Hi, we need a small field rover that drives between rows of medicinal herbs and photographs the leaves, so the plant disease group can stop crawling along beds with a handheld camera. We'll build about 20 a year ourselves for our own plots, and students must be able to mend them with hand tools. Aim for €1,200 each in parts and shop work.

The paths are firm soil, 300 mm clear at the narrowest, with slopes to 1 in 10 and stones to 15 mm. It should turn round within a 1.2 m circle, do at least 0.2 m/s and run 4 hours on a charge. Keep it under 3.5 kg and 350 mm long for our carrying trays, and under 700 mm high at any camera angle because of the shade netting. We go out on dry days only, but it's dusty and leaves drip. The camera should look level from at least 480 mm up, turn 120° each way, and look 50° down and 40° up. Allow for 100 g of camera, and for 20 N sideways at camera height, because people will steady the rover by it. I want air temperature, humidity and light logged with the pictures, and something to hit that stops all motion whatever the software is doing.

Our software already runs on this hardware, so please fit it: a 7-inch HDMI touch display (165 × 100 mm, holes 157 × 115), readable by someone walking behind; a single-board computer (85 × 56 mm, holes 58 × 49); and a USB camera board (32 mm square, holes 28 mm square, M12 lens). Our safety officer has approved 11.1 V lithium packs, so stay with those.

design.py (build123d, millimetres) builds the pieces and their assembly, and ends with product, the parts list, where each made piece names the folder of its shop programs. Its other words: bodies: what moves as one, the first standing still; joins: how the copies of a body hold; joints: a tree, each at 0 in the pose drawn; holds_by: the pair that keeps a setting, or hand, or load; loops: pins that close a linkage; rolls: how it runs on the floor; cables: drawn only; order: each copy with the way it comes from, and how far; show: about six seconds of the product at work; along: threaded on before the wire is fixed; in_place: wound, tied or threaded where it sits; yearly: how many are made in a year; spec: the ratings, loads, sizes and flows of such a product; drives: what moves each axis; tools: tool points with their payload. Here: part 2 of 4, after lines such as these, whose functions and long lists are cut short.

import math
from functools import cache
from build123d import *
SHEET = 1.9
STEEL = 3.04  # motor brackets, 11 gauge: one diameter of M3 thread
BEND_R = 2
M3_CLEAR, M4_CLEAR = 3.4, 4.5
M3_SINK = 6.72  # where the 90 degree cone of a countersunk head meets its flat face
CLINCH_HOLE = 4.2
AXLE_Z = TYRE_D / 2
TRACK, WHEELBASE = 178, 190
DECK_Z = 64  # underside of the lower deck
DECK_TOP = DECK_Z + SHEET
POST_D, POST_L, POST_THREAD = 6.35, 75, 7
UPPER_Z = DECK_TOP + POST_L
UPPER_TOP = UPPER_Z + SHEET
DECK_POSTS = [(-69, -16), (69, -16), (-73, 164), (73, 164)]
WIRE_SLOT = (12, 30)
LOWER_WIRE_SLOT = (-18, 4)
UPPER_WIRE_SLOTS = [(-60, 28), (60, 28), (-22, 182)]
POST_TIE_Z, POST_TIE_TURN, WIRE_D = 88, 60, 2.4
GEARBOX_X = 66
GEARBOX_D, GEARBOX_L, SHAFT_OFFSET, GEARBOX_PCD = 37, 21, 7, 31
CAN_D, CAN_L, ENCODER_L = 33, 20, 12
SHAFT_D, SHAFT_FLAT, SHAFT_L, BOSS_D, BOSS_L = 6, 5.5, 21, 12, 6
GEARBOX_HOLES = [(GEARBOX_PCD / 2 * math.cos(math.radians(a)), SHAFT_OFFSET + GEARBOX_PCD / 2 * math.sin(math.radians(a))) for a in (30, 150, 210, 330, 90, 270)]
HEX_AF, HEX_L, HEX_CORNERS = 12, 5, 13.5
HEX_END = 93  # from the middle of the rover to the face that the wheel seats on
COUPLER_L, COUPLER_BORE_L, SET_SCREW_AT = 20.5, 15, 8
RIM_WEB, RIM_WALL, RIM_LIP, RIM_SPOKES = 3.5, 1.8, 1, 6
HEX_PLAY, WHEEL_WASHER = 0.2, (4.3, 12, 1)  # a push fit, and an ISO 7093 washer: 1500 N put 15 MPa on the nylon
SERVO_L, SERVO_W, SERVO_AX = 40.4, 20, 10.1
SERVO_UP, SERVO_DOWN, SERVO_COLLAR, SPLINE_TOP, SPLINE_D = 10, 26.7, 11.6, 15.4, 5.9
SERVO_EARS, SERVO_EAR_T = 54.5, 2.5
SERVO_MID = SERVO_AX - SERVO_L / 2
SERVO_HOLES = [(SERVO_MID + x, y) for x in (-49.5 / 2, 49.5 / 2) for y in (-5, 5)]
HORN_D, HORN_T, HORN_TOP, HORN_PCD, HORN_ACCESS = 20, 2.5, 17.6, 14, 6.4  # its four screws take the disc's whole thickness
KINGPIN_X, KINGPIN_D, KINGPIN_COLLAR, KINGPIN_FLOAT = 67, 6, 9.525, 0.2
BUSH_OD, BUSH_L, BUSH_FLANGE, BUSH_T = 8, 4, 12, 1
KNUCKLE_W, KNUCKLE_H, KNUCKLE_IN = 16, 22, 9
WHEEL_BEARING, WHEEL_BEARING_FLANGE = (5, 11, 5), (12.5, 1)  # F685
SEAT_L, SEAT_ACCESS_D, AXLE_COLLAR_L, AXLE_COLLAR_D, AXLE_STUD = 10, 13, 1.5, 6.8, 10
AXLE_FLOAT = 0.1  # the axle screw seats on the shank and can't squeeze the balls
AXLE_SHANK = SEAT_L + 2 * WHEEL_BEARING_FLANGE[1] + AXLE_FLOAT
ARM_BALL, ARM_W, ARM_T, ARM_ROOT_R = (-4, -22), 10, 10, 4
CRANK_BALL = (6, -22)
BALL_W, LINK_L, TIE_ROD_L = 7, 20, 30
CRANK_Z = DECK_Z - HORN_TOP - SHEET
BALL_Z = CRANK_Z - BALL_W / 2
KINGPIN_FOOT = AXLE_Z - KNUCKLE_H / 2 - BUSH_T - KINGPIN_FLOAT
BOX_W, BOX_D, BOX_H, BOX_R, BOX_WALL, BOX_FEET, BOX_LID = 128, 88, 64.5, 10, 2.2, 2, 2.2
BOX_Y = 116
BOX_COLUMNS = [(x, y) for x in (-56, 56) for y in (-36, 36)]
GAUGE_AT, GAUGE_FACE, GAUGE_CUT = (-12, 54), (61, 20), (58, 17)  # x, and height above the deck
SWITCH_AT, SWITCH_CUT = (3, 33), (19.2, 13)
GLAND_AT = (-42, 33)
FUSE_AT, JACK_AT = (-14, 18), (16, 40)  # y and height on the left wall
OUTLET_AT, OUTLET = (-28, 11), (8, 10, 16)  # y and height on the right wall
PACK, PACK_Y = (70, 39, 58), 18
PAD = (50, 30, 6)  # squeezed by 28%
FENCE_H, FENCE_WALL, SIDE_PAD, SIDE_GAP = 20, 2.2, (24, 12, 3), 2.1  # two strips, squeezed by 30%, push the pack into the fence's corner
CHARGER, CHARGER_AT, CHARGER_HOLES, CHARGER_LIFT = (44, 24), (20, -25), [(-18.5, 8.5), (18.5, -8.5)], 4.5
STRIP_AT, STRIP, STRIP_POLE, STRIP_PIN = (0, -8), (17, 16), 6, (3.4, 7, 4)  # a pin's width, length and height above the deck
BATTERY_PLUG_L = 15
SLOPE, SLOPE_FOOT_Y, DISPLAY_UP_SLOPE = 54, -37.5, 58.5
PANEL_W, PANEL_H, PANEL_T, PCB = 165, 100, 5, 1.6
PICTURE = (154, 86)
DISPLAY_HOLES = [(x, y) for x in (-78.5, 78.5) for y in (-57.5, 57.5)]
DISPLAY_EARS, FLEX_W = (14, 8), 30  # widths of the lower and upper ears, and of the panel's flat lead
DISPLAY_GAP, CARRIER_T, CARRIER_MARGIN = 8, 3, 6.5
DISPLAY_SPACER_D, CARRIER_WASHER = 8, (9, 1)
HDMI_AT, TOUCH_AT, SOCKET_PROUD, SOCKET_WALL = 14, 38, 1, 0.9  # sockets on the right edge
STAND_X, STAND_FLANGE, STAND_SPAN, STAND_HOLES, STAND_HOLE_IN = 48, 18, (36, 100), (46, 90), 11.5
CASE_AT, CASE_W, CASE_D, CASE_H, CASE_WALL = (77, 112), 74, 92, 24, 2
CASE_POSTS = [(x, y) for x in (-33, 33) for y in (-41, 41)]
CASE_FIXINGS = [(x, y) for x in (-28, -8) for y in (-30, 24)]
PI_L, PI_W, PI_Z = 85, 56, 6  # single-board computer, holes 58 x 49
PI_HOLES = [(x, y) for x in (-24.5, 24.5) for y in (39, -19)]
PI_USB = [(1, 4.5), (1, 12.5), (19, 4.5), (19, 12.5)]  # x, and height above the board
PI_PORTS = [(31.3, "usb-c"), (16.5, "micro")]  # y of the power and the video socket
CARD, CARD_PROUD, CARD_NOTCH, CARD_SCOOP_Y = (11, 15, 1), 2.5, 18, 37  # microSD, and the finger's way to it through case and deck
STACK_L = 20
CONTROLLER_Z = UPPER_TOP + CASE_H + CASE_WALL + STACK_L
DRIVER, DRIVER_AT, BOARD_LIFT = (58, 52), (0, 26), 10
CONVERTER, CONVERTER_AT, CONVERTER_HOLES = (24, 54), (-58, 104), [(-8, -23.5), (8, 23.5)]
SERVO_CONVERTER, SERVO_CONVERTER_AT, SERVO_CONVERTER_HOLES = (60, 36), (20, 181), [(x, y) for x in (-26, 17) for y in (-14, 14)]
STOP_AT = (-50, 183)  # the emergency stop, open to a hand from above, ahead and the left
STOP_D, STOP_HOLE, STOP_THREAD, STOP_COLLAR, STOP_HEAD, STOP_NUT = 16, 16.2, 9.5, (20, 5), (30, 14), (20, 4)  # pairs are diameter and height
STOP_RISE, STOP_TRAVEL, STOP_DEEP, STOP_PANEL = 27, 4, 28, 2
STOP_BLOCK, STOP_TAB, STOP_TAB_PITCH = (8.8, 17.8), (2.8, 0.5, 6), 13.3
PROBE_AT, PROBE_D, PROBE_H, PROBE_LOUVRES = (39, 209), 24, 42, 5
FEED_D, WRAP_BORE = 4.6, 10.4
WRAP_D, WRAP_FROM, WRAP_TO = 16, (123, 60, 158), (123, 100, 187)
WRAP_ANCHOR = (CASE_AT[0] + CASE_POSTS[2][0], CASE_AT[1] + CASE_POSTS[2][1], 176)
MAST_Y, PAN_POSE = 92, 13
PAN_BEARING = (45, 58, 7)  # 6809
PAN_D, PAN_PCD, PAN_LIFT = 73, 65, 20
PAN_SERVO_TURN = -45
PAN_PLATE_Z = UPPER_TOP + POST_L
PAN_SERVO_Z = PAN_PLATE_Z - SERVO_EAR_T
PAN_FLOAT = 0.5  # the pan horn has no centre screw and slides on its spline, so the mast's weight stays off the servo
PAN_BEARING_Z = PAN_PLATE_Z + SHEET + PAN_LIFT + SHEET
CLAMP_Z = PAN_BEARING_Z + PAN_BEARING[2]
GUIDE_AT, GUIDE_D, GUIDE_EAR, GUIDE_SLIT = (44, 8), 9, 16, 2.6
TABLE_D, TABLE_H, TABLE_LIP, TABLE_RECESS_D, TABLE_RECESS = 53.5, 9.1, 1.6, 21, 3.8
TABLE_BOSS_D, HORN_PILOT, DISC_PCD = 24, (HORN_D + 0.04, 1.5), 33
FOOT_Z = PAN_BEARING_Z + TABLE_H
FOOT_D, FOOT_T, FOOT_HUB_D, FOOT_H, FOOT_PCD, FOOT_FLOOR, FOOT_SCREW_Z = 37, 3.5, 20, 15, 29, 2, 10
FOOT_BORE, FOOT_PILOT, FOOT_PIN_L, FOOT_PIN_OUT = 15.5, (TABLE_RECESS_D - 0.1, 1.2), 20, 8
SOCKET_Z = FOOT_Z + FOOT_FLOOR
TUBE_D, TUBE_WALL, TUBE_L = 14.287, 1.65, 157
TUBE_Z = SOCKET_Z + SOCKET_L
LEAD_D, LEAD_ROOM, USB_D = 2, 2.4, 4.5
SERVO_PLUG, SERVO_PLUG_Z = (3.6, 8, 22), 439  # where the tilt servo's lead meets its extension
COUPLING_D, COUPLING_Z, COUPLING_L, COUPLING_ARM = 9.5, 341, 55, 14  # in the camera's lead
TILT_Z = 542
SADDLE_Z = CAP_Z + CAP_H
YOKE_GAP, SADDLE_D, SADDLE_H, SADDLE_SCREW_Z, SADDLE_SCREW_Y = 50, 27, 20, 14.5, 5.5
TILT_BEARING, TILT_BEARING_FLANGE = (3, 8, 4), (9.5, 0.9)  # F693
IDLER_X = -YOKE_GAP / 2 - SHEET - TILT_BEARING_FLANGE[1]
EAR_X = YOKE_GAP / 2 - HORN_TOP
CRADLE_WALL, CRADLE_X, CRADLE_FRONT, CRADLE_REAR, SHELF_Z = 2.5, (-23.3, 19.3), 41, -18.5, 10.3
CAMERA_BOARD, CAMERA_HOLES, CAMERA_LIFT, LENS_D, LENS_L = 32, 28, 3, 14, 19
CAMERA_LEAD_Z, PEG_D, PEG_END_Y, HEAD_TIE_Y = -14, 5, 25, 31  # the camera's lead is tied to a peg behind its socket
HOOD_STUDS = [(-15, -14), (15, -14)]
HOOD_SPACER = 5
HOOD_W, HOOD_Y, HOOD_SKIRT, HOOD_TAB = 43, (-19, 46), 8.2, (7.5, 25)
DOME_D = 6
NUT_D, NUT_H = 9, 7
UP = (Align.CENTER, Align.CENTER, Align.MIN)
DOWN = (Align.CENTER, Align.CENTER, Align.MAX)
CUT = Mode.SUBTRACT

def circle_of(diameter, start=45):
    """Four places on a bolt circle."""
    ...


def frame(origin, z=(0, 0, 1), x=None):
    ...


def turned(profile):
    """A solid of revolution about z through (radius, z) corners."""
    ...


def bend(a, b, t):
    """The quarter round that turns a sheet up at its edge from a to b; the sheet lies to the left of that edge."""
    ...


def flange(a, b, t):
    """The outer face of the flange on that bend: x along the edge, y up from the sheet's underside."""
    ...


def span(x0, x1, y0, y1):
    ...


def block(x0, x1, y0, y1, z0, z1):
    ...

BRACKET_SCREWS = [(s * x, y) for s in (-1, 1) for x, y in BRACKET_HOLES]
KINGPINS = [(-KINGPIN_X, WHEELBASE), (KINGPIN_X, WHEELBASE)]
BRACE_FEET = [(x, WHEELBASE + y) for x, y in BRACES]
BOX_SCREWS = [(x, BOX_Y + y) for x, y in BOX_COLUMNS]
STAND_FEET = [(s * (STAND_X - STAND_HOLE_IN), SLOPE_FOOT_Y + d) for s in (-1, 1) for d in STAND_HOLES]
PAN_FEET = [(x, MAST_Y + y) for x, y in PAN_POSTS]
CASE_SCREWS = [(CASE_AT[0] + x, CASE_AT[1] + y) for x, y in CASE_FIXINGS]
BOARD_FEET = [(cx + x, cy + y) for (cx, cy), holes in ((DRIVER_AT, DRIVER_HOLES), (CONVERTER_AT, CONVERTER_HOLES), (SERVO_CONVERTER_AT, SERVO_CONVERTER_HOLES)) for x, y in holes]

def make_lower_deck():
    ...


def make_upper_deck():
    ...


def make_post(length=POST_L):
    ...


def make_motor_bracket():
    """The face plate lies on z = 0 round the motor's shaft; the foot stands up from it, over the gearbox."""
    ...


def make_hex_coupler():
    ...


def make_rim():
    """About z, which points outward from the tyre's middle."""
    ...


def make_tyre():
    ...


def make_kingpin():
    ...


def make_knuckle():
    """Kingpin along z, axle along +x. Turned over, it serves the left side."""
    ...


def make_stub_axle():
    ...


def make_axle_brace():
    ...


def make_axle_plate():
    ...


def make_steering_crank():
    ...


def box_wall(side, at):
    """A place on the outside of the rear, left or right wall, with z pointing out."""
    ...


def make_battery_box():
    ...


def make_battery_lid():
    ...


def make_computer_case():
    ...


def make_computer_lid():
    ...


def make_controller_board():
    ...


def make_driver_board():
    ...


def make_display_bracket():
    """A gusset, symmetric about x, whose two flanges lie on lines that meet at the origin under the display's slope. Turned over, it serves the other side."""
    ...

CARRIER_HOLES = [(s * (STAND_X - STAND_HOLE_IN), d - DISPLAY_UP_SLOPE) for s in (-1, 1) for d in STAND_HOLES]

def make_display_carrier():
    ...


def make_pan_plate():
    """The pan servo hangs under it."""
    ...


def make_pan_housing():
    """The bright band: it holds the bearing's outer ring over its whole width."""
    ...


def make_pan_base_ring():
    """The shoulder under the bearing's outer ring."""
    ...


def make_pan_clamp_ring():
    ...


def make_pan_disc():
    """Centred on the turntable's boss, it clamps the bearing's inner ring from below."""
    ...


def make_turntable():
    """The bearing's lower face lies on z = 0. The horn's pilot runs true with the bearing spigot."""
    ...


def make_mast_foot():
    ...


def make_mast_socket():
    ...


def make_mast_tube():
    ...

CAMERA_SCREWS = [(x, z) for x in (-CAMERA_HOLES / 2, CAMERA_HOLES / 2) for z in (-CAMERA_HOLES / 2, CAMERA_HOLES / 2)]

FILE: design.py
def make_hood():
    """Shades the sensor, and laps over the camera's cover. It lies on its top face, skirts up."""
    x, (rear, front) = HOOD_W / 2 - BEND_R - SHEET, HOOD_Y
    with BuildPart() as hood:
        with BuildSketch():
            add(span(-x, x, rear, front))
            with Locations(*HOOD_STUDS):
                Circle(M3_CLEAR / 2, mode=CUT)
            with Locations((0, HOOD_STUDS[0][1])):
                Circle(DOME_D / 2 + 0.2, mode=CUT)
        extrude(amount=SHEET)
        for way, edge in ((1, ((x, rear), (x, front))), (-1, ((-x, front), (-x, rear)))):
            add(bend(*edge, SHEET))
            with BuildSketch(flange(*edge, SHEET)) as skirt:
                add(span(way * rear, way * front, BEND_R + SHEET, HOOD_SKIRT))
                add(span(way * rear, way * (rear + HOOD_TAB[0]), BEND_R + SHEET, HOOD_TAB[1]))  # tabs straddle the cradle
                fillet(skirt.vertices().group_by(Axis.Y)[-1], 2)
            extrude(amount=-SHEET)
    return hood.part


# ================================================================ bought units
def make_gear_motor():
    """The gearbox's face lies on z = 0 round the shaft."""
    r, can, back = GEARBOX_D / 2, CAN_D / 2, -GEARBOX_L - CAN_L
    with BuildPart() as motor:
        with Locations((0, SHAFT_OFFSET)):
            add(turned([(0, 0), (r, 0), (r, -3), (r - 0.3, -3), (r - 0.3, 1.5 - GEARBOX_L), (r, 1.5 - GEARBOX_L), (r, -GEARBOX_L), (can, -GEARBOX_L), (can, back + 0.6), (can - 0.6, back), (0, back)]))
        Cylinder(BOSS_D / 2, BOSS_L, align=UP)
        Cylinder(SHAFT_D / 2 + 0.03, 2 * BOSS_L, mode=CUT)
        with Locations(*GEARBOX_HOLES):
            Cylinder(1.5, 3.5, align=DOWN, mode=CUT)
    return motor.part


def make_motor_shaft():
    with BuildPart() as shaft:
        with Locations((0, 0, SHAFT_L)):
            Cylinder(SHAFT_D / 2, SHAFT_L + BOSS_L - 0.1, align=DOWN)
        chamfer(shaft.edges().group_by(Axis.Z)[-1], 0.5)
        add(block(-SHAFT_D, SHAFT_D, SHAFT_FLAT - SHAFT_D / 2, SHAFT_D, SHAFT_L - 12, SHAFT_L), mode=CUT)
    return shaft.part


def make_encoder_board():
    """Brush cap and Hall board; z runs away from the can."""
    with BuildPart() as board:
        add(turned([(0, 0), (CAN_D / 2 - 1.5, 0), (CAN_D / 2 - 1.5, 2), (CAN_D / 2, 2), (CAN_D / 2, 3.6), (7, 3.6), (7, ENCODER_L - 3), (0, ENCODER_L - 3)]))
    return board.part


def make_encoder_cover():
    """The guard over the magnet, and the six-pin socket, which opens to +y."""
    with BuildPart() as cover:
        with Locations((0, 0, ENCODER_L)):
            Cylinder(CAN_D / 2, 3, align=DOWN)
        chamfer(cover.edges().group_by(Axis.Z)[-1], 0.5)
        add(block(-8, 8, 8, 16, 3.6, ENCODER_L - 3))
    return cover.part


def make_servo_case():
    """The ears' underside lies on z = 0, the output is on z, and the lead leaves at +x."""
    with BuildPart() as case:
        with BuildSketch(Plane.XY.offset(-SERVO_DOWN)), Locations((SERVO_MID, 0)):
            RectangleRounded(SERVO_L, SERVO_W, 1)
        extrude(amount=SERVO_DOWN + SERVO_UP)
        for z in (5, -17.5):  # seams between lid, middle and floor
            with BuildSketch(Plane.XY.offset(z)), Locations((SERVO_MID, 0)):
                Rectangle(SERVO_L + 1, SERVO_W + 1)
                RectangleRounded(SERVO_L - 0.5, SERVO_W - 0.5, 0.8, mode=CUT)
            extrude(amount=0.3, mode=CUT)
        with BuildSketch():
            with Locations((SERVO_MID, 0)):
                RectangleRounded(SERVO_EARS, SERVO_W, 1.6)
            with Locations(*SERVO_HOLES):
                Circle(M3_CLEAR / 2, mode=CUT)  # eyelets
        extrude(amount=SERVO_EAR_T)
        with BuildSketch(Plane.XY.offset(SERVO_UP)):
            Circle(6.5)
            with Locations((-8, 0)):
                Circle(5)
        extrude(amount=SERVO_COLLAR - SERVO_UP)
        with Locations((0, 0, SERVO_COLLAR)):
            Cylinder(SPLINE_D / 2 + 0.03, 4, align=DOWN, mode=CUT)
    return case.part


def spline():
    with BuildSketch() as teeth:
        Circle(SPLINE_D / 2)
        with PolarLocations(SPLINE_D / 2, 25):
            Rectangle(0.5, 0.3, mode=CUT)
    return teeth.sketch


def make_servo_output():
    with BuildPart() as output:
        with Locations((0, 0, SERVO_COLLAR + 0.5)):
            Cylinder(SPLINE_D / 2, 4.45, align=DOWN)
        with BuildSketch(Plane.XY.offset(SERVO_COLLAR + 0.5)):
            add(spline())
        extrude(amount=SPLINE_TOP - SERVO_COLLAR - 0.5)
        with Locations((0, 0, SPLINE_TOP)):
            Cylinder(1.5, 5, align=DOWN, mode=CUT)
    return output.part


def make_servo_horn():
    with BuildPart() as horn:
        add(turned([(1.6, SERVO_COLLAR + 0.6), (4.5, SERVO_COLLAR + 0.6), (4.5, HORN_TOP - HORN_T), (HORN_D / 2, HORN_TOP - HORN_T), (HORN_D / 2, HORN_TOP), (1.6, HORN_TOP)]))
        with BuildSketch(Plane.XY.offset(SPLINE_TOP)):
            add(spline())
        extrude(amount=-4, mode=CUT)
        with Locations(*circle_of(HORN_PCD)), Locations((0, 0, HORN_TOP)):
            Cylinder(1.5, HORN_T, align=DOWN, mode=CUT)
    return horn.part


def make_ball_link():
    """The ball's bore is z; the shank runs along x."""
    with BuildPart() as link:
        Cylinder(5, 4)
        with Locations(frame((4, 0, 0), (1, 0, 0))):
            add(turned([(0, 0), (2, 0), (2.8, 3), (2.8, LINK_L - 4), (1.5, LINK_L - 4), (1.5, LINK_L - 14), (0, LINK_L - 14)]))
        Sphere(3.03, mode=CUT)
    return link.part


def make_link_ball():
    with BuildPart() as ball:
        Sphere(3)
        Cylinder(2.2, BALL_W)
        Cylinder(1.5, BALL_W, mode=CUT)
    return ball.part


def make_display_panel():
    """Frame and back of the panel; the display's board lies on z = 0."""
    with BuildPart() as panel:
        add(block(-PANEL_W / 2, PANEL_W / 2, -PANEL_H / 2, PANEL_H / 2, PCB, PCB + PANEL_T))
        with BuildSketch(Plane.XY.offset(PCB + PANEL_T)), Locations((0, 3)):
            Rectangle(*PICTURE)
        extrude(amount=-1, mode=CUT)
        add(block(-PANEL_W / 2, PANEL_W / 2, -PANEL_H / 2, 4 - PANEL_H / 2, PCB + PANEL_T - 1.5, PCB + PANEL_T), mode=CUT)  # the touch glass ends short of the frame
    return panel.part


def make_display_glass():
    with BuildPart() as glass:
        with BuildSketch(Plane.XY.offset(PCB + PANEL_T)), Locations((0, 3)):
            Rectangle(*PICTURE)
        extrude(amount=-1)
    return glass.part


def make_display_flex():
    """The panel's flat lead, folded round the lower edge to the board's back."""
    edge = -PANEL_H / 2
    with BuildPart() as flex:
        add(block(-FLEX_W / 2, FLEX_W / 2, edge - 2.4, edge, -0.4, PCB + PANEL_T - 2))
        fillet(flex.edges().filter_by(Axis.X).group_by(Axis.Y)[0], 0.3)
        add(block(-FLEX_W / 2, FLEX_W / 2, edge - 2, edge, 0, PCB + PANEL_T - 2.4), mode=CUT)
    return flex.part


PLUG_SHELLS = {"usb": (12, 4.5, 9), "usb-c": (8.25, 2.4, 6.65), "micro": (7, 2.4, 5), "hdmi": (14, 4.4, 8)}  # width, height, depth in the socket
PLUG_SPRING = 0.04  # the socket's tongues give by this much
PLUG_GRIPS = {"usb": (15, 7.4, 20), "usb-c": (12.35, 6.5, 20), "micro": (10, 6, 18), "hdmi": (19, 9, 18)}


def make_display_board():
    face = PANEL_W / 2 + SOCKET_PROUD
    with BuildPart() as board:
        with BuildSketch():
            Rectangle(PANEL_W, PANEL_H + 4)
            for x, y in DISPLAY_HOLES:
                ear = DISPLAY_EARS[y > 0]
                with Locations((math.copysign((PANEL_W - ear) / 2, x), y - math.copysign(4, y))):
                    RectangleRounded(ear, 17, 3)
            with Locations(*DISPLAY_HOLES):
                Circle(1.6, mode=CUT)
        extrude(amount=PCB)
        for y, kind in ((HDMI_AT, "hdmi"), (TOUCH_AT, "micro")):  # HDMI type A, 6.2 high, and micro-USB
            w, h, depth = PLUG_SHELLS[kind]
            add(block(face - depth - 3, face, y - w / 2 - SOCKET_WALL, y + w / 2 + SOCKET_WALL, -h - 2 * SOCKET_WALL, 0))
            add(block(face - depth, face, y - w / 2, y + w / 2, -h - SOCKET_WALL, -SOCKET_WALL), mode=CUT)
    return board.part


def plug(kind):
    """The grip stands on z = 0; the shell goes down into its socket."""
    with BuildPart() as body:
        width, height, depth = PLUG_SHELLS[kind]
        Box(width + PLUG_SPRING, height + PLUG_SPRING, depth, align=DOWN)
        with BuildSketch():
            RectangleRounded(*PLUG_GRIPS[kind][:2], 2)
        extrude(amount=PLUG_GRIPS[kind][2])
    return body.part


def make_computer():
    """The board lies on z = 0, with its USB and network sockets at -y and its power and video sockets at -x."""
    rear = -PI_L / 2 - 3.5
    with BuildPart() as computer:
        with BuildSketch():
            RectangleRounded(PI_W, PI_L, 3)
            with Locations(*PI_HOLES):
                Circle(1.35, mode=CUT)
        extrude(amount=PCB)
        add(block(-26, -10, rear, rear + 21, PCB, PCB + 13.5))  # network
        for x in sorted({x for x, _ in PI_USB}):
            add(block(x - 7, x + 7, rear, rear + 17.5, PCB, PCB + 16))
        with Locations(*[frame((x, rear, PCB + z), (0, -1, 0)) for x, z in PI_USB]):
            Box(*PLUG_SHELLS["usb"], align=DOWN, mode=CUT)
        for y, kind in PI_PORTS:
            half = PLUG_SHELLS[kind][0] / 2 + 0.5
            add(block(-PI_W / 2 - 1, -PI_W / 2 + 6.5, y - half, y + half, PCB, PCB + 3.4))
            with Locations(frame((-PI_W / 2 - 1, y, PCB + 1.7), (-1, 0, 0))):
                Box(*PLUG_SHELLS[kind], align=DOWN, mode=CUT)
        add(block(-6, 6, PI_L / 2 - 13, PI_L / 2 - 1.5, -1.4, 0))  # memory card in its socket
        add(block(-CARD[0] / 2, CARD[0] / 2, PI_L / 2 + CARD_PROUD - CARD[1], PI_L / 2 + CARD_PROUD, -0.2 - CARD[2], -0.2))
        add(block(22, 27, -15.5, 35.5, PCB, PCB + 8.5))  # pin header
        add(block(-3, 12, 6, 21, PCB, PCB + 4))  # processor, with its heat sink
        with Locations((4.5, 13.5, PCB + 4)), GridLocations(3.4, 0, 5, 1):
            Box(1.2, 15, 7, align=UP)
    return computer.part


def make_converter():
    with BuildPart() as module:
        with BuildSketch():
            Rectangle(*CONVERTER)
            with Locations(*CONVERTER_HOLES):
                Circle(1.6, mode=CUT)
        extrude(amount=PCB)
        with Locations((0, 0, PCB)):
            with Locations((-5, -13), (5, 13)):  # capacitors
                Cylinder(4, 11, align=UP)
            with Locations((-3.5, 1)):  # choke
                Cylinder(7, 10, align=UP)
            with Locations((7, -7)):  # regulator
                Box(9, 10, 4.5, align=UP)
            with Locations((3, -22.5), (-3, 22.5)):  # screw terminals
                Box(10, 8, 10, align=UP)
    return module.part


def make_servo_converter():
    """Input and output terminals stand side by side at +x."""
    with BuildPart() as module:
        with BuildSketch():
            Rectangle(*SERVO_CONVERTER)
            with Locations(*SERVO_CONVERTER_HOLES):
                Circle(1.6, mode=CUT)
        extrude(amount=PCB)
        with Locations((0, 0, PCB)):
            with Locations((-17, 0)):  # choke
                Cylinder(9.5, 11, align=UP)
                Cylinder(3.5, 11, align=UP, mode=CUT)
            Box(12, 32, 3, align=UP)  # heat sink
            with GridLocations(3.6, 0, 4, 1):
                Box(1.2, 32, 14, align=UP)
            with Locations((13, -5), (13, 5)):  # capacitors
                Cylinder(4.5, 13, align=UP)
            with Locations((SERVO_CONVERTER[0] / 2 - 4, 0)), GridLocations(0, 12, 1, 2):  # screw terminals
                Box(8, 10, 10, align=UP)
    return module.part


def make_charger():
    with BuildPart() as module:
        with BuildSketch():
            Rectangle(*CHARGER)
            with Locations(*CHARGER_HOLES):
                Circle(1.2, mode=CUT)
        extrude(amount=PCB)
        with Locations((0, 0, PCB)):
            with Locations((3, 0)):  # choke
                Box(10, 10, 5, align=UP)
            with Locations((-8, -5), (13, 5)):  # capacitors
                Cylinder(3.2, 7, align=UP)
            with Locations((-18, -4), (-7, 8), (5, 9)):  # sockets: input, pack and thermistor
                Box(7.5, 5.5, 7, align=UP)
    return module.part


def make_stop_button():
    """The collar seats on z = 0, and the thread goes down through the deck."""
    with BuildPart() as body:
        Cylinder(STOP_COLLAR[0] / 2, STOP_COLLAR[1], align=UP)
        fillet(body.edges().group_by(Axis.Z)[-1], 1.2)
        Cylinder(STOP_D / 2, STOP_THREAD, align=DOWN)
        with Locations((0, 0, STOP_COLLAR[1])):
            Cylinder(0.41 * STOP_D + 0.15, 2 * STOP_TRAVEL + 2, mode=CUT)  # the head's stem slides here
    return body.part


def make_stop_head():
    across, high = STOP_HEAD
    with BuildPart() as head:
        with Locations((0, 0, STOP_RISE)):
            Cylinder(across / 2, high, align=DOWN)
        fillet(head.edges().group_by(Axis.Z)[-1], high / 2)
        fillet(head.edges().group_by(Axis.Z)[0], 1.5)
        with Locations((0, 0, STOP_COLLAR[1] - 0.8)):
            Cylinder(0.41 * STOP_D, STOP_RISE - STOP_COLLAR[1] - 2, align=UP)
        with BuildSketch(Plane.XY.offset(STOP_RISE)):  # arrows that show the way to release it
            for a in (0, 120, 240):
                SlotArc(CenterArc((0, 0), 0.19 * across, a, 60), 0.035 * across)
                with Locations(Location(Vector(0.19 * across, 0).rotate(Axis.Z, a), (0, 0, a + 30))):
                    RegularPolygon(0.07 * across, 3)
        extrude(amount=-0.7, mode=CUT)
    return head.part


def make_stop_nut():
    across, high = STOP_NUT
    with BuildPart() as body:
        with Locations((0, 0, -STOP_PANEL)):
            Cylinder(across / 2, high, align=DOWN)
            with PolarLocations(across / 2, 12):
                Cylinder(0.05 * across, high, align=DOWN, mode=CUT)
            Cylinder(STOP_D / 2, high, align=DOWN, mode=CUT)
    return body.part


def make_stop_contacts():
    """Two blocks side by side along x, each with two solder tabs, on the coupling that clips to the button's end."""
    width, length = STOP_BLOCK
    with BuildPart() as contacts:
        with Locations((0, 0, -STOP_THREAD)):
            Box(STOP_COLLAR[0], STOP_COLLAR[0], 6, align=DOWN)
        fillet(contacts.edges().filter_by(Axis.Z), 2)
        with Locations((0, 0, -STOP_DEEP)):
            with GridLocations(width, 0, 2, 1):
                Box(width - 0.3, length, STOP_DEEP - STOP_THREAD - 6, align=UP)
            with GridLocations(width, STOP_TAB_PITCH, 2, 2):
                Box(*STOP_TAB, align=DOWN)
    return contacts.part


def make_air_probe():
    """A foot tapped M4, and the element's stem inside a stack of louvres."""
    r, pitch = PROBE_D / 2, 6.5
    with BuildPart() as probe:
        add(turned([(0, 0), (8, 0), (8, 7), (4, 9), (4, PROBE_H), (0, PROBE_H)]))
        with Locations(*[(0, 0, PROBE_H - pitch * k) for k in range(PROBE_LOUVRES)]):
            add(turned([(0, 0), (r - 4, 0), (r, -5), (r - 1.2, -5), (r - 4.5, -1), (0, -1)]))
        Cylinder(2, 7, align=UP, mode=CUT)
    return probe.part


def make_camera():
    """The board's back lies on z = 0; the M12 lens looks along z."""
    with BuildPart() as camera:
        with BuildSketch():
            RectangleRounded(CAMERA_BOARD, CAMERA_BOARD, 2)
            with Locations(*CAMERA_SCREWS):
                Circle(1.2, mode=CUT)
        extrude(amount=PCB)
        add(block(-7.5, 7.5, -7.5, 7.5, PCB, PCB + 4))
        r = LENS_D / 2
        add(turned([(0, PCB), (r, PCB), (r, 11), (6, 11), (6, 15), (r, 15), (r, LENS_L), (5, LENS_L), (3, LENS_L - 1.5), (0, LENS_L - 1)]))
        add(block(-4.5, 4.5, -CAMERA_LEAD_Z - 2, -CAMERA_LEAD_Z + 2, -5, 0))  # USB socket
    return camera.part


def make_sensor():
    y = HOOD_STUDS[0][1]
    with BuildPart() as sensor:
        with BuildSketch():
            add(span(-18.5, 18.5, CRADLE_REAR, 4))
            with Locations(*HOOD_STUDS):
                Circle(1.6, mode=CUT)
        extrude(amount=PCB)
        with Locations((0, y, PCB)):  # the light sensor's diffuser
            Cylinder(DOME_D / 2, 11, align=UP)
        fillet(sensor.edges().group_by(Axis.Z)[-1], 1.5)
        add(block(4, 12, -6, 2, PCB, PCB + 3))  # air pressure, and the head's own temperature
        add(block(-12, -2, -2, 4, PCB, PCB + 4))  # socket
    return sensor.part


def make_pack():
    with BuildPart() as pack:
        Box(*PACK, align=UP)
        fillet(pack.edges().filter_by(Axis.X), 8)
    return pack.part


def make_pad(size):
    with BuildPart() as pad:
        Box(*size, align=DOWN)
    return pad.part


def snap_in(face, cut, depth):
    """A panel unit: its bezel stands on z = 0, and wedges at its ends catch behind the wall."""
    end = cut[0] / 2 - 0.15
    with BuildPart() as unit:
        with BuildSketch():
            RectangleRounded(*face, 1)
        extrude(amount=2)
        Box(2 * end, cut[1] - 0.3, depth, align=DOWN)
        with BuildSketch(Plane.XZ):
            Polygon((end, -BOX_WALL), (end + 0.6, -BOX_WALL - 0.1), (end, -BOX_WALL - 5), align=None)
            mirror(about=Plane.YZ)
        extrude(amount=3, both=True)
    return unit.part


def make_gauge():
    with BuildPart() as gauge:
        add(snap_in(GAUGE_FACE, GAUGE_CUT, 11))
        with Locations((0, 0, 2)):
            Box(GAUGE_FACE[0] - 10, GAUGE_FACE[1] - 6, 0.5, align=DOWN, mode=CUT)
    return gauge.part


def make_switch():
    with BuildPart() as switch:
        add(snap_in((21, 15), SWITCH_CUT, 11))
        with BuildSketch(Plane.XZ):  # rocker
            Polygon((-8.3, 2), (8.3, 2), (8.3, 5), (0, 3), (-8.3, 2.2), align=None)
        extrude(amount=5, both=True)
        with Locations((-3.5, 0, -11), (3.5, 0, -11)):
            Box(0.8, 4.8, 6, align=DOWN)
    return switch.part


def make_gland():
    with BuildPart() as gland:
        add(turned([(0, -8), (6, -8), (6, 5.5), (8.3, 5.5), (8.3, 16), (7.9, 18), (6, 22), (0, 22)]))
        with BuildSketch():
            RegularPolygon(7.5, 6, major_radius=False)
        extrude(amount=3.5)
        Cylinder(2.5, 44, mode=CUT)
    return gland.part


def make_fuse_holder():
    with BuildPart() as holder:
        add(turned([(0, -28), (5, -28), (5, -10), (6, -10), (6, 0), (7.5, 0), (7.5, 2), (5.5, 2), (5.5, 7), (0, 7)]))
        with Locations((-3, 0, -28), (3, 0, -28)):
            Box(0.6, 3, 5, align=DOWN)
    return holder.part


def make_jack():
    with BuildPart() as jack:
        add(turned([(0, -13), (3.25, -13), (3.25, -8), (4, -8), (4, 0), (5, 0), (5, 2), (2.85, 2), (2.85, -7), (1, -7), (1, 0), (0, 0)]))
    return jack.part


def make_outlet():
    """A mated two-pin connector; its back lies on z = 0, and the lead leaves along y."""
    with BuildPart() as outlet:
        Box(OUTLET[1], OUTLET[2], OUTLET[0], align=UP)
        with Locations((0, OUTLET[2] / 2 - 4, OUTLET[0])):  # latch
            Box(5, 7, 1.5, align=UP)
    return outlet.part


def strip_pins(grow=0):
    """One round and one square pin, so that the plug goes in one way only. The sketch faces -y on the strip's front."""
    width, _, height = STRIP_PIN
    with BuildSketch(Plane.XZ.offset(-STRIP[1] / 2)) as pins:
        with Locations((-STRIP_POLE, height)):
            Circle((width + grow) / 2)
        with Locations((STRIP_POLE, height)):
            Rectangle(width + grow, width + grow)
    return pins.sketch


def make_terminal_strip():
    """The fixed half: screw clamps at the rear, and sockets for the battery's plug at the front."""
    with BuildPart() as strip:
        Box(*STRIP, 5, align=UP)
        with Locations((-STRIP_POLE, 0), (STRIP_POLE, 0)):
            Box(5.6, STRIP[1], 8, align=UP)
            with Locations((0, -4)):
                Cylinder(2.6, 12, align=UP)
                with Locations((0, 0, 12)):
                    Cylinder(1.7, 3, align=DOWN, mode=CUT)
        Cylinder(1.6, 5, align=UP, mode=CUT)
        extrude(strip_pins(), amount=STRIP_PIN[1], mode=CUT)
    return strip.part


def make_battery_plug():
    """On the end of the battery box's lead."""
    front = STRIP[1] / 2
    with BuildPart() as body:
        add(block(-STRIP[0] / 2, STRIP[0] / 2, front, front + 9, 0.4, 8))
        with Locations(frame((0, front, STRIP_PIN[2]), (0, 1, 0))):  # cord grip
            Cylinder(3.3, BATTERY_PLUG_L, align=UP)
        extrude(strip_pins(PLUG_SPRING), amount=STRIP_PIN[1] - 0.5)
    return body.part


def make_lead_guide():
    """A slit rubber boot that snaps down into the clamp ring's ear."""
    r = GUIDE_D / 2
    with BuildPart() as boot:
        add(turned([(2.8, 1), (r + 1.2, 1), (r + 1.2, 0), (r, 0), (r, -SHEET), (r + 0.6, -SHEET), (r, -16), (2.8, -16)]))
        add(block(0, GUIDE_D, -0.2, 0.2, -16, 1), mode=CUT)
    return boot.part


def make_grommet():
    """Lines a wire slot; the sheet's top lies on z = 0."""
    width, length = WIRE_SLOT
    with BuildPart() as grommet:
        for grow, top, height, mode in ((3, 1.5, 1.5, Mode.ADD), (0, 0, SHEET, Mode.ADD), (1.4, -SHEET, 1.2, Mode.ADD), (-3, 1.5, 5, CUT)):
            with BuildSketch(Plane.XY.offset(top)):
                SlotOverall(length + grow, width + grow, rotation=90)
            extrude(amount=-height, mode=mode)
    return grommet.part


def make_cable_wrap():
    """Tape round the feed's slack, with one turn round the standoff on whose axis the origin lies."""
    start, along = Vector(WRAP_FROM) - Vector(WRAP_ANCHOR), Vector(WRAP_TO) - Vector(WRAP_FROM)
    level, bundle = start - along * (start.Z / along.Z), frame(start, tuple(along.normalized()))
    with BuildPart() as wrap:
        with BuildSketch():
            with BuildLine(mode=Mode.PRIVATE) as reach:
                Line((0, 0), (level.X, level.Y))
            SlotArc(reach.line.edge(), 1.5)
            Circle(4)
            RegularPolygon(2.75, 6, major_radius=False, rotation=30, mode=CUT)
        extrude(amount=4, both=True)
        with Locations(bundle):
            Cylinder(WRAP_D / 2, along.length, align=UP)
            Cylinder(WRAP_BORE / 2, along.length, align=UP, mode=CUT)
    return wrap.part


def make_servo_connector():
    with BuildPart() as connector:
        with BuildSketch():
            SlotOverall(SERVO_PLUG[1], SERVO_PLUG[0], rotation=90)
        extrude(amount=SERVO_PLUG[2])
    return connector.part


def make_coupling():
    """A straight socket and the angled plug screwed onto it, whose lead leaves along x."""
    r, relief = COUPLING_D / 2, USB_D / 2 + 0.6
    with BuildPart() as coupling:
        add(turned([(0, 0), (relief, 0), (relief + 0.6, 8), (r, 11), (r, 30), (r - 0.6, 30), (r - 0.6, 31), (r, 31), (r, COUPLING_L + 3), (r - 1.5, COUPLING_L + 4.5), (0, COUPLING_L + 4.5)]))
        with Locations(frame((0, 0, COUPLING_L), (1, 0, 0))):
            Cone(relief + 0.8, relief, COUPLING_ARM, align=UP)
    return coupling.part


def tie(core, bulge, spread=0, head=-30):
    """A cable tie round a rod and what lies on its +x side: a round of diameter bulge, or two whose middles are spread apart."""
    r, centre = core / 2, (core + bulge) / 2
    lean = math.atan2(spread / 2, centre) + math.acos((r - bulge / 2) / math.hypot(centre, spread / 2))
    with BuildPart() as loop:
        for grow, mode in ((1, Mode.ADD), (0, CUT)):
            big, small = r + grow, bulge / 2 + grow
            with BuildSketch():
                Circle(big)
                with Locations((centre, 0)):
                    SlotCenterToCenter(spread, 2 * small, rotation=90) if spread else Circle(small)
                Polygon(*[(x + d * math.cos(lean), s * (y + d * math.sin(lean))) for x, y, d, s in ((0, 0, big, -1), (centre, spread / 2, small, -1), (centre, spread / 2, small, 1), (0, 0, big, 1))], align=None)
            extrude(amount=1.8, both=True, mode=mode)
        with Locations(Location((0, 0), head)):
            add(block(-2.5, 2.5, -r - 4, -r - 0.3, -2.6, 2.6))
    return loop.part


def ring(bore, outside, height):
    with BuildPart() as body:
        Cylinder(outside / 2, height, align=UP)
        Cylinder(bore / 2, height, align=UP, mode=CUT)
    return body.part


def bearing_rings(size, lands, rim=None):
    """Inner ring with the row of balls, and outer ring with its raceway; lands are the diameters at which they face each other."""
    bore, outside, width = size
    pitch, ball = (bore + outside) / 4, 0.14 * (outside - bore)
    with BuildPart() as inner:
        add(ring(bore, lands[0], width))
        with Locations((0, 0, width / 2)):
            Torus(pitch, ball)
    with BuildPart() as outer:
        add(ring(lands[1], outside, width))
        if rim:
            add(ring(lands[1], *rim))
        with Locations((0, 0, width / 2)):
            Torus(pitch, ball + 0.03, mode=CUT)
    return inner.part, outer.part


def make_bush():
    with BuildPart() as bush:
        add(turned([(KINGPIN_D / 2, BUSH_T - BUSH_L), (BUSH_OD / 2 - 0.3, BUSH_T - BUSH_L), (BUSH_OD / 2, BUSH_T - BUSH_L + 0.5), (BUSH_OD / 2, 0), (BUSH_FLANGE / 2, 0), (BUSH_FLANGE / 2, BUSH_T), (KINGPIN_D / 2, BUSH_T)]))
    return bush.part


def make_thumb_nut():
    with BuildPart() as nut_body:
        add(ring(3, NUT_D, NUT_H))
        chamfer(nut_body.edges().filter_by(GeomType.CIRCLE).group_by(SortBy.RADIUS)[-1], 0.5)
        with PolarLocations(NUT_D / 2, 18):
            Box(0.5, 0.6, NUT_H, align=UP, mode=CUT)
    return nut_body.part


# ================================================================ standard fasteners
HEADS = {("ISO7380", 3): (5.7, 1.65, 2), ("ISO7380", 4): (7.6, 2.2, 2.5), ("ISO4762", 3): (5.5, 3, 2.5), ("TAPPING", 2.9): (5.5, 2.4, 0), ("TAPPING", 2.2): (4.2, 1.8, 0)}  # diameter, height, key


@cache
def screw(standard, d, length):
    across, high, key = HEADS[standard, d]
    r, tip = across / 2, 0.8 * d if standard == "TAPPING" else 0.12 * d
    crown = [(r, high - 0.3), (r - 0.3, high)] if standard == "ISO4762" else [(r, 0.2 * high), (0.85 * r, 0.6 * high), (0.5 * r, high)]
    with BuildPart() as body:
        add(turned([(0, -length), (d / 2 - min(tip, 0.4 * d), -length), (d / 2, tip - length), (d / 2, 0), (r, 0), *crown, (0, high)]))
        with BuildSketch(Plane.XY.offset(high)):
            if key:
                RegularPolygon(key / 2, 6, major_radius=False)
            else:
                Rectangle(0.45 * across, 0.6)
                Rectangle(0.6, 0.45 * across)
        extrude(amount=-0.6 * high, mode=CUT)
    return body.part


@cache
def nut(d, flats, high, collar=0):
    with BuildPart() as body:
        with BuildSketch():
            RegularPolygon(flats / 2, 6, major_radius=False)
        extrude(amount=high)
        if collar:
            Cylinder(0.47 * flats, high + collar, align=UP)
        Cylinder(d / 2, high + collar, align=UP, mode=CUT)
    return body.part


def set_screw(d, length):
    with BuildPart() as body:
        add(turned([(0, -length), (0.35 * d, -length), (d / 2, 0.15 * d - length), (d / 2, 0), (0, 0)]))
        with BuildSketch():
            RegularPolygon(d / 4, 6, major_radius=False)
        extrude(amount=-1.5, mode=CUT)
    return body.part


def make_washer_screw():
    """An M3 x 8 button head with its captive washer, which bears on z = 0."""
    with BuildPart() as body:
        Cylinder(CARRIER_WASHER[0] / 2, CARRIER_WASHER[1], align=UP)
        with Locations((0, 0, CARRIER_WASHER[1])):
            add(screw("ISO7380", 3, 8))
    return body.part


def make_plate_screw():
    """An M3 x 8 countersunk screw; its flat face lies on z = 0."""
    r, edge = M3_SINK / 2, 2.85
    with BuildPart() as body:
        add(turned([(0, -8), (1.14, -8), (1.5, -7.64), (1.5, 1.5 - r), (edge, edge - r), (edge, 0), (0, 0)]))
        with BuildSketch():
            RegularPolygon(1, 6, major_radius=False)
        extrude(amount=-1.1, mode=CUT)
    return body.part


def make_clinch_nut():
    with BuildPart() as body:
        add(turned([(1.5, -0.9), (CLINCH_HOLE / 2, -0.9), (CLINCH_HOLE / 2, 0), (3.15, 0), (3.15, 1.5), (1.5, 1.5)]))
    return body.part


def make_insert():
    with BuildPart() as body:
        Cylinder(2, 4, align=DOWN)
        Cylinder(1.5, 4, align=DOWN, mode=CUT)
    return body.part


def make_tie_rod():
    with BuildPart() as rod:
        Cylinder(1.5, TIE_ROD_L, align=DOWN)
    return rod.part


def standoff(length, stud=0):
    with BuildPart() as body:
        with BuildSketch():
            RegularPolygon(2.75, 6, major_radius=False, rotation=30)
        extrude(amount=length)
        if stud:
            Cylinder(1.5, stud, align=DOWN)
        with Locations((0, 0, length)):
            Cylinder(1.5, 6 if stud else length, align=DOWN, mode=CUT)
    return body.part


# ================================================================ places
FLIP = Rot(180, 0, 0)
SIDES = (-1, 1)
REAR = [frame((0, 0, AXLE_Z), (s, 0, 0), (0, s, 0)) for s in SIDES]  # z outward along the axle, y up
FRONT = [Pos(0, WHEELBASE, 0) * side for side in REAR]
MOTORS = [side * Pos(0, 0, GEARBOX_X) for side in REAR]
ENCODERS = [frame((s * (GEARBOX_X - GEARBOX_L - CAN_L), 0, AXLE_Z + SHAFT_OFFSET), (-s, 0, 0), (0, -0.3 * s, -s)) for s in SIDES]
KNUCKLES = [Pos(x, y, AXLE_Z) * Rot(0, 180 * (x < 0), 0) for x, y in KINGPINS]
CRANK_BALLS = [Vector(s * CRANK_BALL[0], WHEELBASE + CRANK_BALL[1], BALL_Z) for s in SIDES]
ARM_BALLS = [Vector(s * (KINGPIN_X + ARM_BALL[0]), WHEELBASE + ARM_BALL[1], BALL_Z) for s in SIDES]
LINK_ENDS = [(a, b) for pair in zip(CRANK_BALLS, ARM_BALLS) for a, b in (pair, pair[::-1])]
BOX = Pos(0, BOX_Y, DECK_TOP)
CHARGER_PLACE = BOX * Pos(*CHARGER_AT, BOX_FEET + BOX_WALL + CHARGER_LIFT)
STOP = Pos(*STOP_AT, UPPER_TOP) * Rot(0, 0, 90)
CASE = Pos(*CASE_AT, UPPER_TOP)
PI = CASE * Pos(0, 0, PI_Z)
SLOPE_WAY = Vector(0, math.cos(math.radians(SLOPE)), math.sin(math.radians(SLOPE)))
SLOPE_OUT = Vector(0, -SLOPE_WAY.Z, SLOPE_WAY.Y)
CARRIER = Pos(0, SLOPE_FOOT_Y, UPPER_TOP) * Rot(SLOPE, 0, 0) * Pos(0, DISPLAY_UP_SLOPE, 0)
DISPLAY = CARRIER * Pos(0, 0, CARRIER_T + DISPLAY_GAP)
STANDS = [frame((s * STAND_X, SLOPE_FOOT_Y, UPPER_TOP), (-s, 0, 0), tuple(SLOPE_WAY + Vector(0, 1, 0))) for s in SIDES]

PAN = Pos(0, MAST_Y, 0)
MAST = PAN * Rot(0, 0, PAN_POSE)
HEAD = MAST * Pos(0, 0, TILT_Z)
TILT_WAY = Vector(1, 0, 0).rotate(Axis.Z, PAN_POSE)
LOOK_WAY = Vector(0, 1, 0).rotate(Axis.Z, PAN_POSE)
SERVOS = [frame((0, WHEELBASE, DECK_Z), (0, 0, -1), (0, -1, 0)), PAN * Pos(0, 0, PAN_SERVO_Z) * Rot(0, 0, PAN_SERVO_TURN), HEAD * frame((EAR_X, 0, 0), (1, 0, 0), (0, -1, 0))]  # steering, pan, tilt
HORNS = [SERVOS[0], MAST * Pos(0, 0, PAN_SERVO_Z), SERVOS[2]]
CAMERA = HEAD * frame((0, CRADLE_FRONT + CAMERA_LIFT, 0), (0, 1, 0))
IDLER = HEAD * frame((IDLER_X, 0, 0), (1, 0, 0))
SADDLE_BOLTS = [MAST * frame((0, y, SADDLE_Z + SADDLE_SCREW_Z), (s, 0, 0)) for s in SIDES for y in (-SADDLE_SCREW_Y, SADDLE_SCREW_Y)]
PANEL_FITTINGS = [BOX * box_wall(*wall) for wall in (("rear", GLAND_AT), ("left", FUSE_AT), ("left", JACK_AT))]
USB_PLUGS = [PI * frame((x, -PI_L / 2 - 3.5, PCB + z), (0, -1, 0)) for x, z in PI_USB[1:]]  # controller, display, camera
PI_PLUGS = [PI * frame((-PI_W / 2 - 1, y, PCB + 1.7), (-1, 0, 0)) for y, _ in PI_PORTS]
HDMI_PLUG, TOUCH_PLUG = (DISPLAY * frame((PANEL_W / 2 + SOCKET_PROUD, y, -SOCKET_WALL - PLUG_SHELLS[kind][1] / 2), (1, 0, 0)) for y, kind in ((HDMI_AT, "hdmi"), (TOUCH_AT, "micro")))
BESIDE, COUPLING_X, SERVO_PLUG_X = (TUBE_D + LEAD_ROOM) / 2, (TUBE_D + COUPLING_D) / 2, (TUBE_D + SERVO_PLUG[0]) / 2  # the leads run up the mast's right side
POST_TIE = Pos(*DECK_POSTS[0], POST_TIE_Z) * Rot(0, 0, POST_TIE_TURN)
WRAP_WAY = Vector(WRAP_TO) - Vector(WRAP_FROM)
WRAP = frame(WRAP_FROM, tuple(WRAP_WAY.normalized()))


def on(points, z, base=Location()):
    return [base * Pos(x, y, z) for x, y in points]


def under(points, z, base=Location()):
    return [place * FLIP for place in on(points, z, base)]


if __name__ == "__main__":
    post, motor_bracket, coupler, rim, tyre = make_post(), make_motor_bracket(), make_hex_coupler(), make_rim(), make_tyre()
    kingpin, knuckle, stub_axle, display_bracket = make_kingpin(), make_knuckle(), make_stub_axle(), make_display_bracket()
    motor, motor_shaft, encoder_board, encoder_cover = make_gear_motor(), make_motor_shaft(), make_encoder_board(), make_encoder_cover()
    servo_case, servo_output, servo_horn = make_servo_case(), make_servo_output(), make_servo_horn()
    ball_link, link_ball, tie_rod, bush = make_ball_link(), make_link_ball(), make_tie_rod(), make_bush()
    wheel_inner, wheel_outer = bearing_rings(WHEEL_BEARING, (6.9, 7.3), WHEEL_BEARING_FLANGE)
    pan_inner, pan_outer = bearing_rings(PAN_BEARING, (49.5, 50))
    tilt_inner, tilt_outer = bearing_rings(TILT_BEARING, (5.4, 5.8), TILT_BEARING_FLANGE)
    m3x5, m3x6, m3x8, m3x10, m3x12, m3x16 = (screw("ISO7380", 3, length) for length in (5, 6, 8, 10, 12, 16))
    cap_m3x6, cap_m3x14, cap_m3x16 = (screw("ISO4762", 3, length) for length in (6, 14, 16))
    tapping, small_tapping, axle_brace, grommet = screw("TAPPING", 2.9, 9.5), screw("TAPPING", 2.2, 6.5), make_axle_brace(), make_grommet()
    m3_nut, m4_nut, clinch_nut, set_m4x4, thumb_nut = nut(3, 5.5, 2.4, 1.6), nut(4, 7, 3.2, 1.8), make_clinch_nut(), set_screw(4, 4), make_thumb_nut()
    washer, insert, spacer, display_spacer = ring(3.2, 7, 0.5), make_insert(), standoff(HOOD_SPACER), ring(3, DISPLAY_SPACER_D, DISPLAY_GAP)
    wheel_washer, washer_screw, plate_screw = ring(*WHEEL_WASHER), make_washer_screw(), make_plate_screw()
    board_standoff, stack_standoff, pan_standoff = standoff(BOARD_LIFT), standoff(STACK_L, 6), standoff(PAN_LIFT, 6)
    usb_plug, micro_plug, lead_tie, thin_nut = plug("usb"), plug("micro"), tie(TUBE_D, LEAD_ROOM, 2 * LEAD_D, head=200), nut(3, 5.5, 1.5)
    shank_start = HEX_END - HEX_L - AXLE_COLLAR_L - AXLE_SHANK
    wheel_seats = [side * seat for side in FRONT for seat in (Pos(0, 0, shank_start + AXLE_FLOAT), Pos(0, 0, shank_start + AXLE_SHANK) * FLIP)]
    box_top, side_pad = BOX_FEET + BOX_H, make_pad(SIDE_PAD)
    assembly = Compound(children=[
        Pos(0, 0, DECK_Z) * make_lower_deck(),  # Lower deck-1
        Pos(0, 0, UPPER_Z) * make_upper_deck(),  # Upper deck-1
        *[p * post for p in on(DECK_POSTS, DECK_TOP) + on(PAN_FEET, UPPER_TOP)],  # Post
        *[p * m3x8 for p in under(DECK_POSTS, DECK_Z) + on(DECK_POSTS, UPPER_TOP) + under(PAN_FEET, UPPER_Z)],  # Post screw
        *[p * grommet for p in on([LOWER_WIRE_SLOT], DECK_TOP) + on(UPPER_WIRE_SLOTS, UPPER_TOP)],  # Grommet
        POST_TIE * tie(POST_D, WIRE_D, head=270 - POST_TIE_TURN),  # Post tie-1
        *[p * Pos(0, 0, STEEL) * Rot(0, 180, 0) * motor_bracket for p in MOTORS],  # Motor bracket
        *[p * m3x5 for p in on(BRACKET_SCREWS, DECK_TOP)],  # Bracket screw
        *[p * motor for p in MOTORS],  # Gear motor
        *[p * motor_shaft for p in MOTORS],  # Motor shaft
        *[p * encoder_board for p in ENCODERS],  # Encoder board
        *[p * encoder_cover for p in ENCODERS],  # Encoder cover
        *[p * m3x6 for m in MOTORS for p in on(GEARBOX_HOLES[:4], STEEL, m)],  # Motor screw
        *[p * Pos(0, 0, HEX_END - COUPLER_L) * coupler for p in REAR],  # Hex coupler
        *[p * frame((0, SHAFT_FLAT - SHAFT_D / 2 + 4, HEX_END - COUPLER_L + SET_SCREW_AT), (0, 1, 0)) * set_m4x4 for p in REAR],  # Set screw
        *[p * Pos(0, 0, TRACK / 2) * rim for p in REAR + FRONT],  # Rim
        *[p * Pos(0, 0, TRACK / 2) * tyre for p in REAR + FRONT],  # Tyre
        *[p * Pos(0, 0, HEX_END + RIM_WEB) * wheel_washer for p in REAR + FRONT],  # Wheel washer
        *[p * Pos(0, 0, HEX_END + RIM_WEB + WHEEL_WASHER[2]) * screw("ISO7380", 4, 10) for p in REAR],  # Wheel screw
        *[p * Pos(0, 0, HEX_END + RIM_WEB + WHEEL_WASHER[2]) * m4_nut for p in FRONT],  # Wheel nut
        *[p * kingpin for p in on(KINGPINS, KINGPIN_FOOT)],  # Kingpin
        *[p * m3x6 for p in on(KINGPINS, DECK_TOP)],  # Kingpin screw
        *[p * axle_brace for p in on(BRACE_FEET, KINGPIN_FOOT)],  # Axle brace
        *[p * m3x8 for p in on(BRACE_FEET, DECK_TOP)],  # Brace screw
        *[p * plate_screw for p in under(KINGPINS + BRACE_FEET, KINGPIN_FOOT - SHEET)],  # Plate screw
        Pos(0, WHEELBASE, KINGPIN_FOOT - SHEET) * make_axle_plate(),  # Axle plate-1
        *[p * knuckle for p in KNUCKLES],  # Knuckle
        *[p * bush for p in on(KINGPINS, AXLE_Z + KNUCKLE_H / 2) + under(KINGPINS, AXLE_Z - KNUCKLE_H / 2)],  # Kingpin bush
        *[p * wheel_inner for p in wheel_seats],  # Wheel bearing inner ring
        *[p * wheel_outer for p in wheel_seats],  # Wheel bearing outer ring
        *[p * Pos(0, 0, shank_start) * stub_axle for p in FRONT],  # Stub axle
        *[p * Pos(0, 0, shank_start) * FLIP * washer for p in FRONT],  # Axle washer
        *[p * Pos(0, 0, shank_start - 0.5) * FLIP * m3x6 for p in FRONT],  # Axle screw
        *[p * servo_case for p in SERVOS],  # Servo case
        *[p * servo_output for p in HORNS],  # Servo output
        *[p * servo_horn for p in (HORNS[0], HORNS[1] * Pos(0, 0, PAN_FLOAT), HORNS[2])],  # Servo horn
        *[p * Pos(0, 0, HORN_TOP) * m3x6 for p in (HORNS[0], HORNS[2])],  # Horn screw
        *[p * m3x10 for p in under(SERVO_HOLES, -SHEET, SERVOS[0]) + under(SERVO_HOLES, 0, SERVOS[1])],  # Servo screw
        *[p * m3_nut for p in on(SERVO_HOLES, SERVO_EAR_T, SERVOS[0]) + on(SERVO_HOLES, SERVO_EAR_T + SHEET, SERVOS[1])],  # Servo nut
        Pos(0, WHEELBASE, CRANK_Z) * make_steering_crank(),  # Steering crank-1
        *[p * m3x5 for p in on(circle_of(HORN_PCD), HORN_TOP + SHEET, HORNS[0])],  # Crank screw
        *[frame(a, x=tuple(b - a)) * ball_link for a, b in LINK_ENDS],  # Ball link
        *[Pos(a) * link_ball for a, _ in LINK_ENDS],  # Link ball
        *[frame((a + b) / 2, tuple((b - a).normalized())) * Pos(0, 0, TIE_ROD_L / 2) * tie_rod for a, b in zip(CRANK_BALLS, ARM_BALLS)],  # Tie rod
        *[frame(a, tuple((b - a).normalized())) * Pos(0, 0, LINK_L) * thin_nut for a, b in LINK_ENDS],  # Jam nut
        *[p * Pos(0, 0, BALL_W / 2) * cap_m3x14 for p in [Pos(a) * FLIP for a in CRANK_BALLS] + [Pos(a) for a in ARM_BALLS]],  # Link screw
        *[Pos(a) * Pos(0, 0, BALL_W / 2 + SHEET) * m3_nut for a in CRANK_BALLS],  # Crank nut
        BOX * make_battery_box(),  # Battery box-1
        BOX * Pos(0, 0, box_top) * make_battery_lid(),  # Battery lid-1
        *[p * tapping for p in on(BOX_COLUMNS, box_top + BOX_LID, BOX) + under(BOX_SCREWS, DECK_Z)],  # Box screw
        BOX * Pos(0, PACK_Y, BOX_FEET + BOX_WALL) * make_pack(),  # Battery pack-1
        BOX * Pos(0, PACK_Y, box_top) * make_pad(PAD),  # Foam pad-1
        *[BOX * frame((x, PACK_Y + y, BOX_FEET + BOX_WALL + FENCE_H - SIDE_PAD[1] / 2), out) * side_pad for x, y, out in ((PACK[0] / 2 + SIDE_GAP, 0, (1, 0, 0)), (0, PACK[1] / 2 + SIDE_GAP, (0, 1, 0)))],  # Foam strip
        CHARGER_PLACE * make_charger(),  # Charger-1
        *[p * small_tapping for p in on(CHARGER_HOLES, PCB, CHARGER_PLACE)],  # Charger screw
        BOX * box_wall("rear", GAUGE_AT) * make_gauge(),  # Charge gauge-1
        BOX * box_wall("rear", SWITCH_AT) * make_switch(),  # Main switch-1
        PANEL_FITTINGS[0] * make_gland(),  # Cable gland-1
        PANEL_FITTINGS[1] * make_fuse_holder(),  # Fuse holder-1
        PANEL_FITTINGS[2] * make_jack(),  # Charge socket-1
        *[p * Pos(0, 0, -BOX_WALL) * FLIP * nut(12, 15, 3) for p in PANEL_FITTINGS[:2]],  # Panel nut
        PANEL_FITTINGS[2] * Pos(0, 0, -BOX_WALL) * FLIP * nut(8, 10, 2),  # Socket nut-1
        BOX * box_wall("right", OUTLET_AT) * make_outlet(),  # Power connector-1
        Pos(*STRIP_AT, DECK_TOP) * make_terminal_strip(),  # Terminal strip-1
        Pos(*STRIP_AT, DECK_TOP + 5) * m3x12,  # Strip screw-1
        Pos(*STRIP_AT, DECK_Z) * FLIP * m3_nut,  # Strip nut-1
        Pos(*STRIP_AT, DECK_TOP) * make_battery_plug(),  # Battery plug-1
        Pos(*PROBE_AT, DECK_TOP) * make_air_probe(),  # Air probe-1
        Pos(*PROBE_AT, DECK_Z) * FLIP * screw("ISO7380", 4, 8),  # Probe screw-1
        STOP * make_stop_button(),  # Stop button-1
        STOP * make_stop_head(),  # Stop button head-1
        STOP * Pos(0, 0, STOP_PANEL - SHEET) * make_stop_nut(),  # Stop button nut-1
        STOP * make_stop_contacts(),  # Stop button contacts-1
        *[p * board_standoff for p in on(BOARD_FEET, UPPER_TOP)],  # Board standoff
        *[p * m3x6 for p in under(BOARD_FEET, UPPER_Z) + on(BOARD_FEET, UPPER_TOP + BOARD_LIFT + PCB) + on(CASE_POSTS, CONTROLLER_Z + PCB, Pos(CASE_AT))],  # Board screw
        Pos(*DRIVER_AT, UPPER_TOP + BOARD_LIFT) * make_driver_board(),  # Driver board-1
        Pos(*CONVERTER_AT, UPPER_TOP + BOARD_LIFT) * make_converter(),  # Converter-1
        Pos(*SERVO_CONVERTER_AT, UPPER_TOP + BOARD_LIFT) * make_servo_converter(),  # Servo converter-1
        CASE * make_computer_case(),  # Computer case-1
        *[p * insert for p in on(CASE_POSTS, CASE_H, CASE)],  # Case insert
        *[p * m3x6 for p in on(CASE_FIXINGS, CASE_WALL, CASE)],  # Case screw
        *[p * clinch_nut for p in under(CASE_SCREWS, UPPER_Z)],  # Case nut
        PI * make_computer(),  # Computer-1
        *[p * small_tapping for p in on(PI_HOLES, PCB, PI)],  # Computer screw
        CASE * Pos(0, 0, CASE_H) * make_computer_lid(),  # Computer lid-1
        *[p * stack_standoff for p in on(CASE_POSTS, CASE_H + CASE_WALL, CASE)],  # Stack standoff
        Pos(*CASE_AT, CONTROLLER_Z) * make_controller_board(),  # Controller board-1
        *[p * usb_plug for p in USB_PLUGS],  # USB plug
        PI_PLUGS[0] * plug("usb-c"),  # Power plug-1
        PI_PLUGS[1] * micro_plug,  # Small plug-1
        HDMI_PLUG * plug("hdmi"),  # HDMI plug-1
        TOUCH_PLUG * micro_plug,  # Touch plug-1
        Pos(WRAP_ANCHOR) * make_cable_wrap(),  # Cable wrap-1
        *[p * display_bracket for p in STANDS],  # Display bracket
        *[p * clinch_nut for p in on(STAND_FEET, UPPER_TOP + SHEET) + under(CARRIER_HOLES, -SHEET, CARRIER)],  # Clinch nut
        *[p * m3x6 for p in under(STAND_FEET, UPPER_Z)],  # Stand screw
        CARRIER * make_display_carrier(),  # Display carrier-1
        *[p * washer_screw for p in on(CARRIER_HOLES, CARRIER_T, CARRIER) + under(DISPLAY_HOLES, 0, CARRIER)],  # Carrier screw
        *[p * display_spacer for p in on(DISPLAY_HOLES, CARRIER_T, CARRIER)],  # Display spacer
        DISPLAY * make_display_board(),  # Display board-1
        DISPLAY * make_display_panel(),  # Display panel-1
        DISPLAY * make_display_glass(),  # Display glass-1
        DISPLAY * make_display_flex(),  # Display flex-1
        *[p * m3x5 for p in on(DISPLAY_HOLES, PCB, DISPLAY)],  # Display screw
        PAN * Pos(0, 0, PAN_PLATE_Z) * make_pan_plate(),  # Pan plate-1
        *[p * pan_standoff for p in on(PAN_FEET, PAN_PLATE_Z + SHEET)],  # Pan standoff
        PAN * Pos(0, 0, PAN_BEARING_Z - SHEET) * make_pan_base_ring(),  # Pan base ring-1
        PAN * Pos(0, 0, PAN_BEARING_Z) * make_pan_housing(),  # Pan housing-1
        MAST * Pos(0, 0, PAN_BEARING_Z) * pan_inner,  # Pan bearing inner ring-1
        PAN * Pos(0, 0, PAN_BEARING_Z) * pan_outer,  # Pan bearing outer ring-1
        PAN * Pos(0, 0, CLAMP_Z) * make_pan_clamp_ring(),  # Pan clamp ring-1
        *[p * m3x16 for p in on(PAN_FEET, CLAMP_Z + SHEET)],  # Ring screw
        PAN * Pos(*GUIDE_AT, CLAMP_Z + SHEET) * make_lead_guide(),  # Lead guide-1
        MAST * Pos(0, 0, PAN_BEARING_Z - SHEET) * make_pan_disc(),  # Pan disc-1
        *[p * m3x8 for p in under(circle_of(DISC_PCD, 0), PAN_BEARING_Z - SHEET, MAST)],  # Disc screw
        MAST * Pos(0, 0, PAN_BEARING_Z) * make_turntable(),  # Turntable-1
        *[p * m3x16 for p in on(circle_of(HORN_PCD), FOOT_Z - TABLE_RECESS, MAST)],  # Turntable screw
        MAST * Pos(0, 0, FOOT_Z) * make_mast_foot(),  # Mast foot-1
        *[p * m3x10 for p in on(circle_of(FOOT_PCD), FOOT_Z + FOOT_T, MAST)],  # Foot screw
        MAST * frame((-FOOT_HUB_D / 2 - FOOT_PIN_OUT, 0, FOOT_Z + FOOT_SCREW_Z), (-1, 0, 0)) * set_screw(3, FOOT_PIN_L),  # Foot cross pin-1
        MAST * Pos(0, 0, SOCKET_Z) * make_mast_socket(),  # Mast socket-1
        MAST * Pos(0, 0, TUBE_Z) * make_mast_tube(),  # Mast tube-1
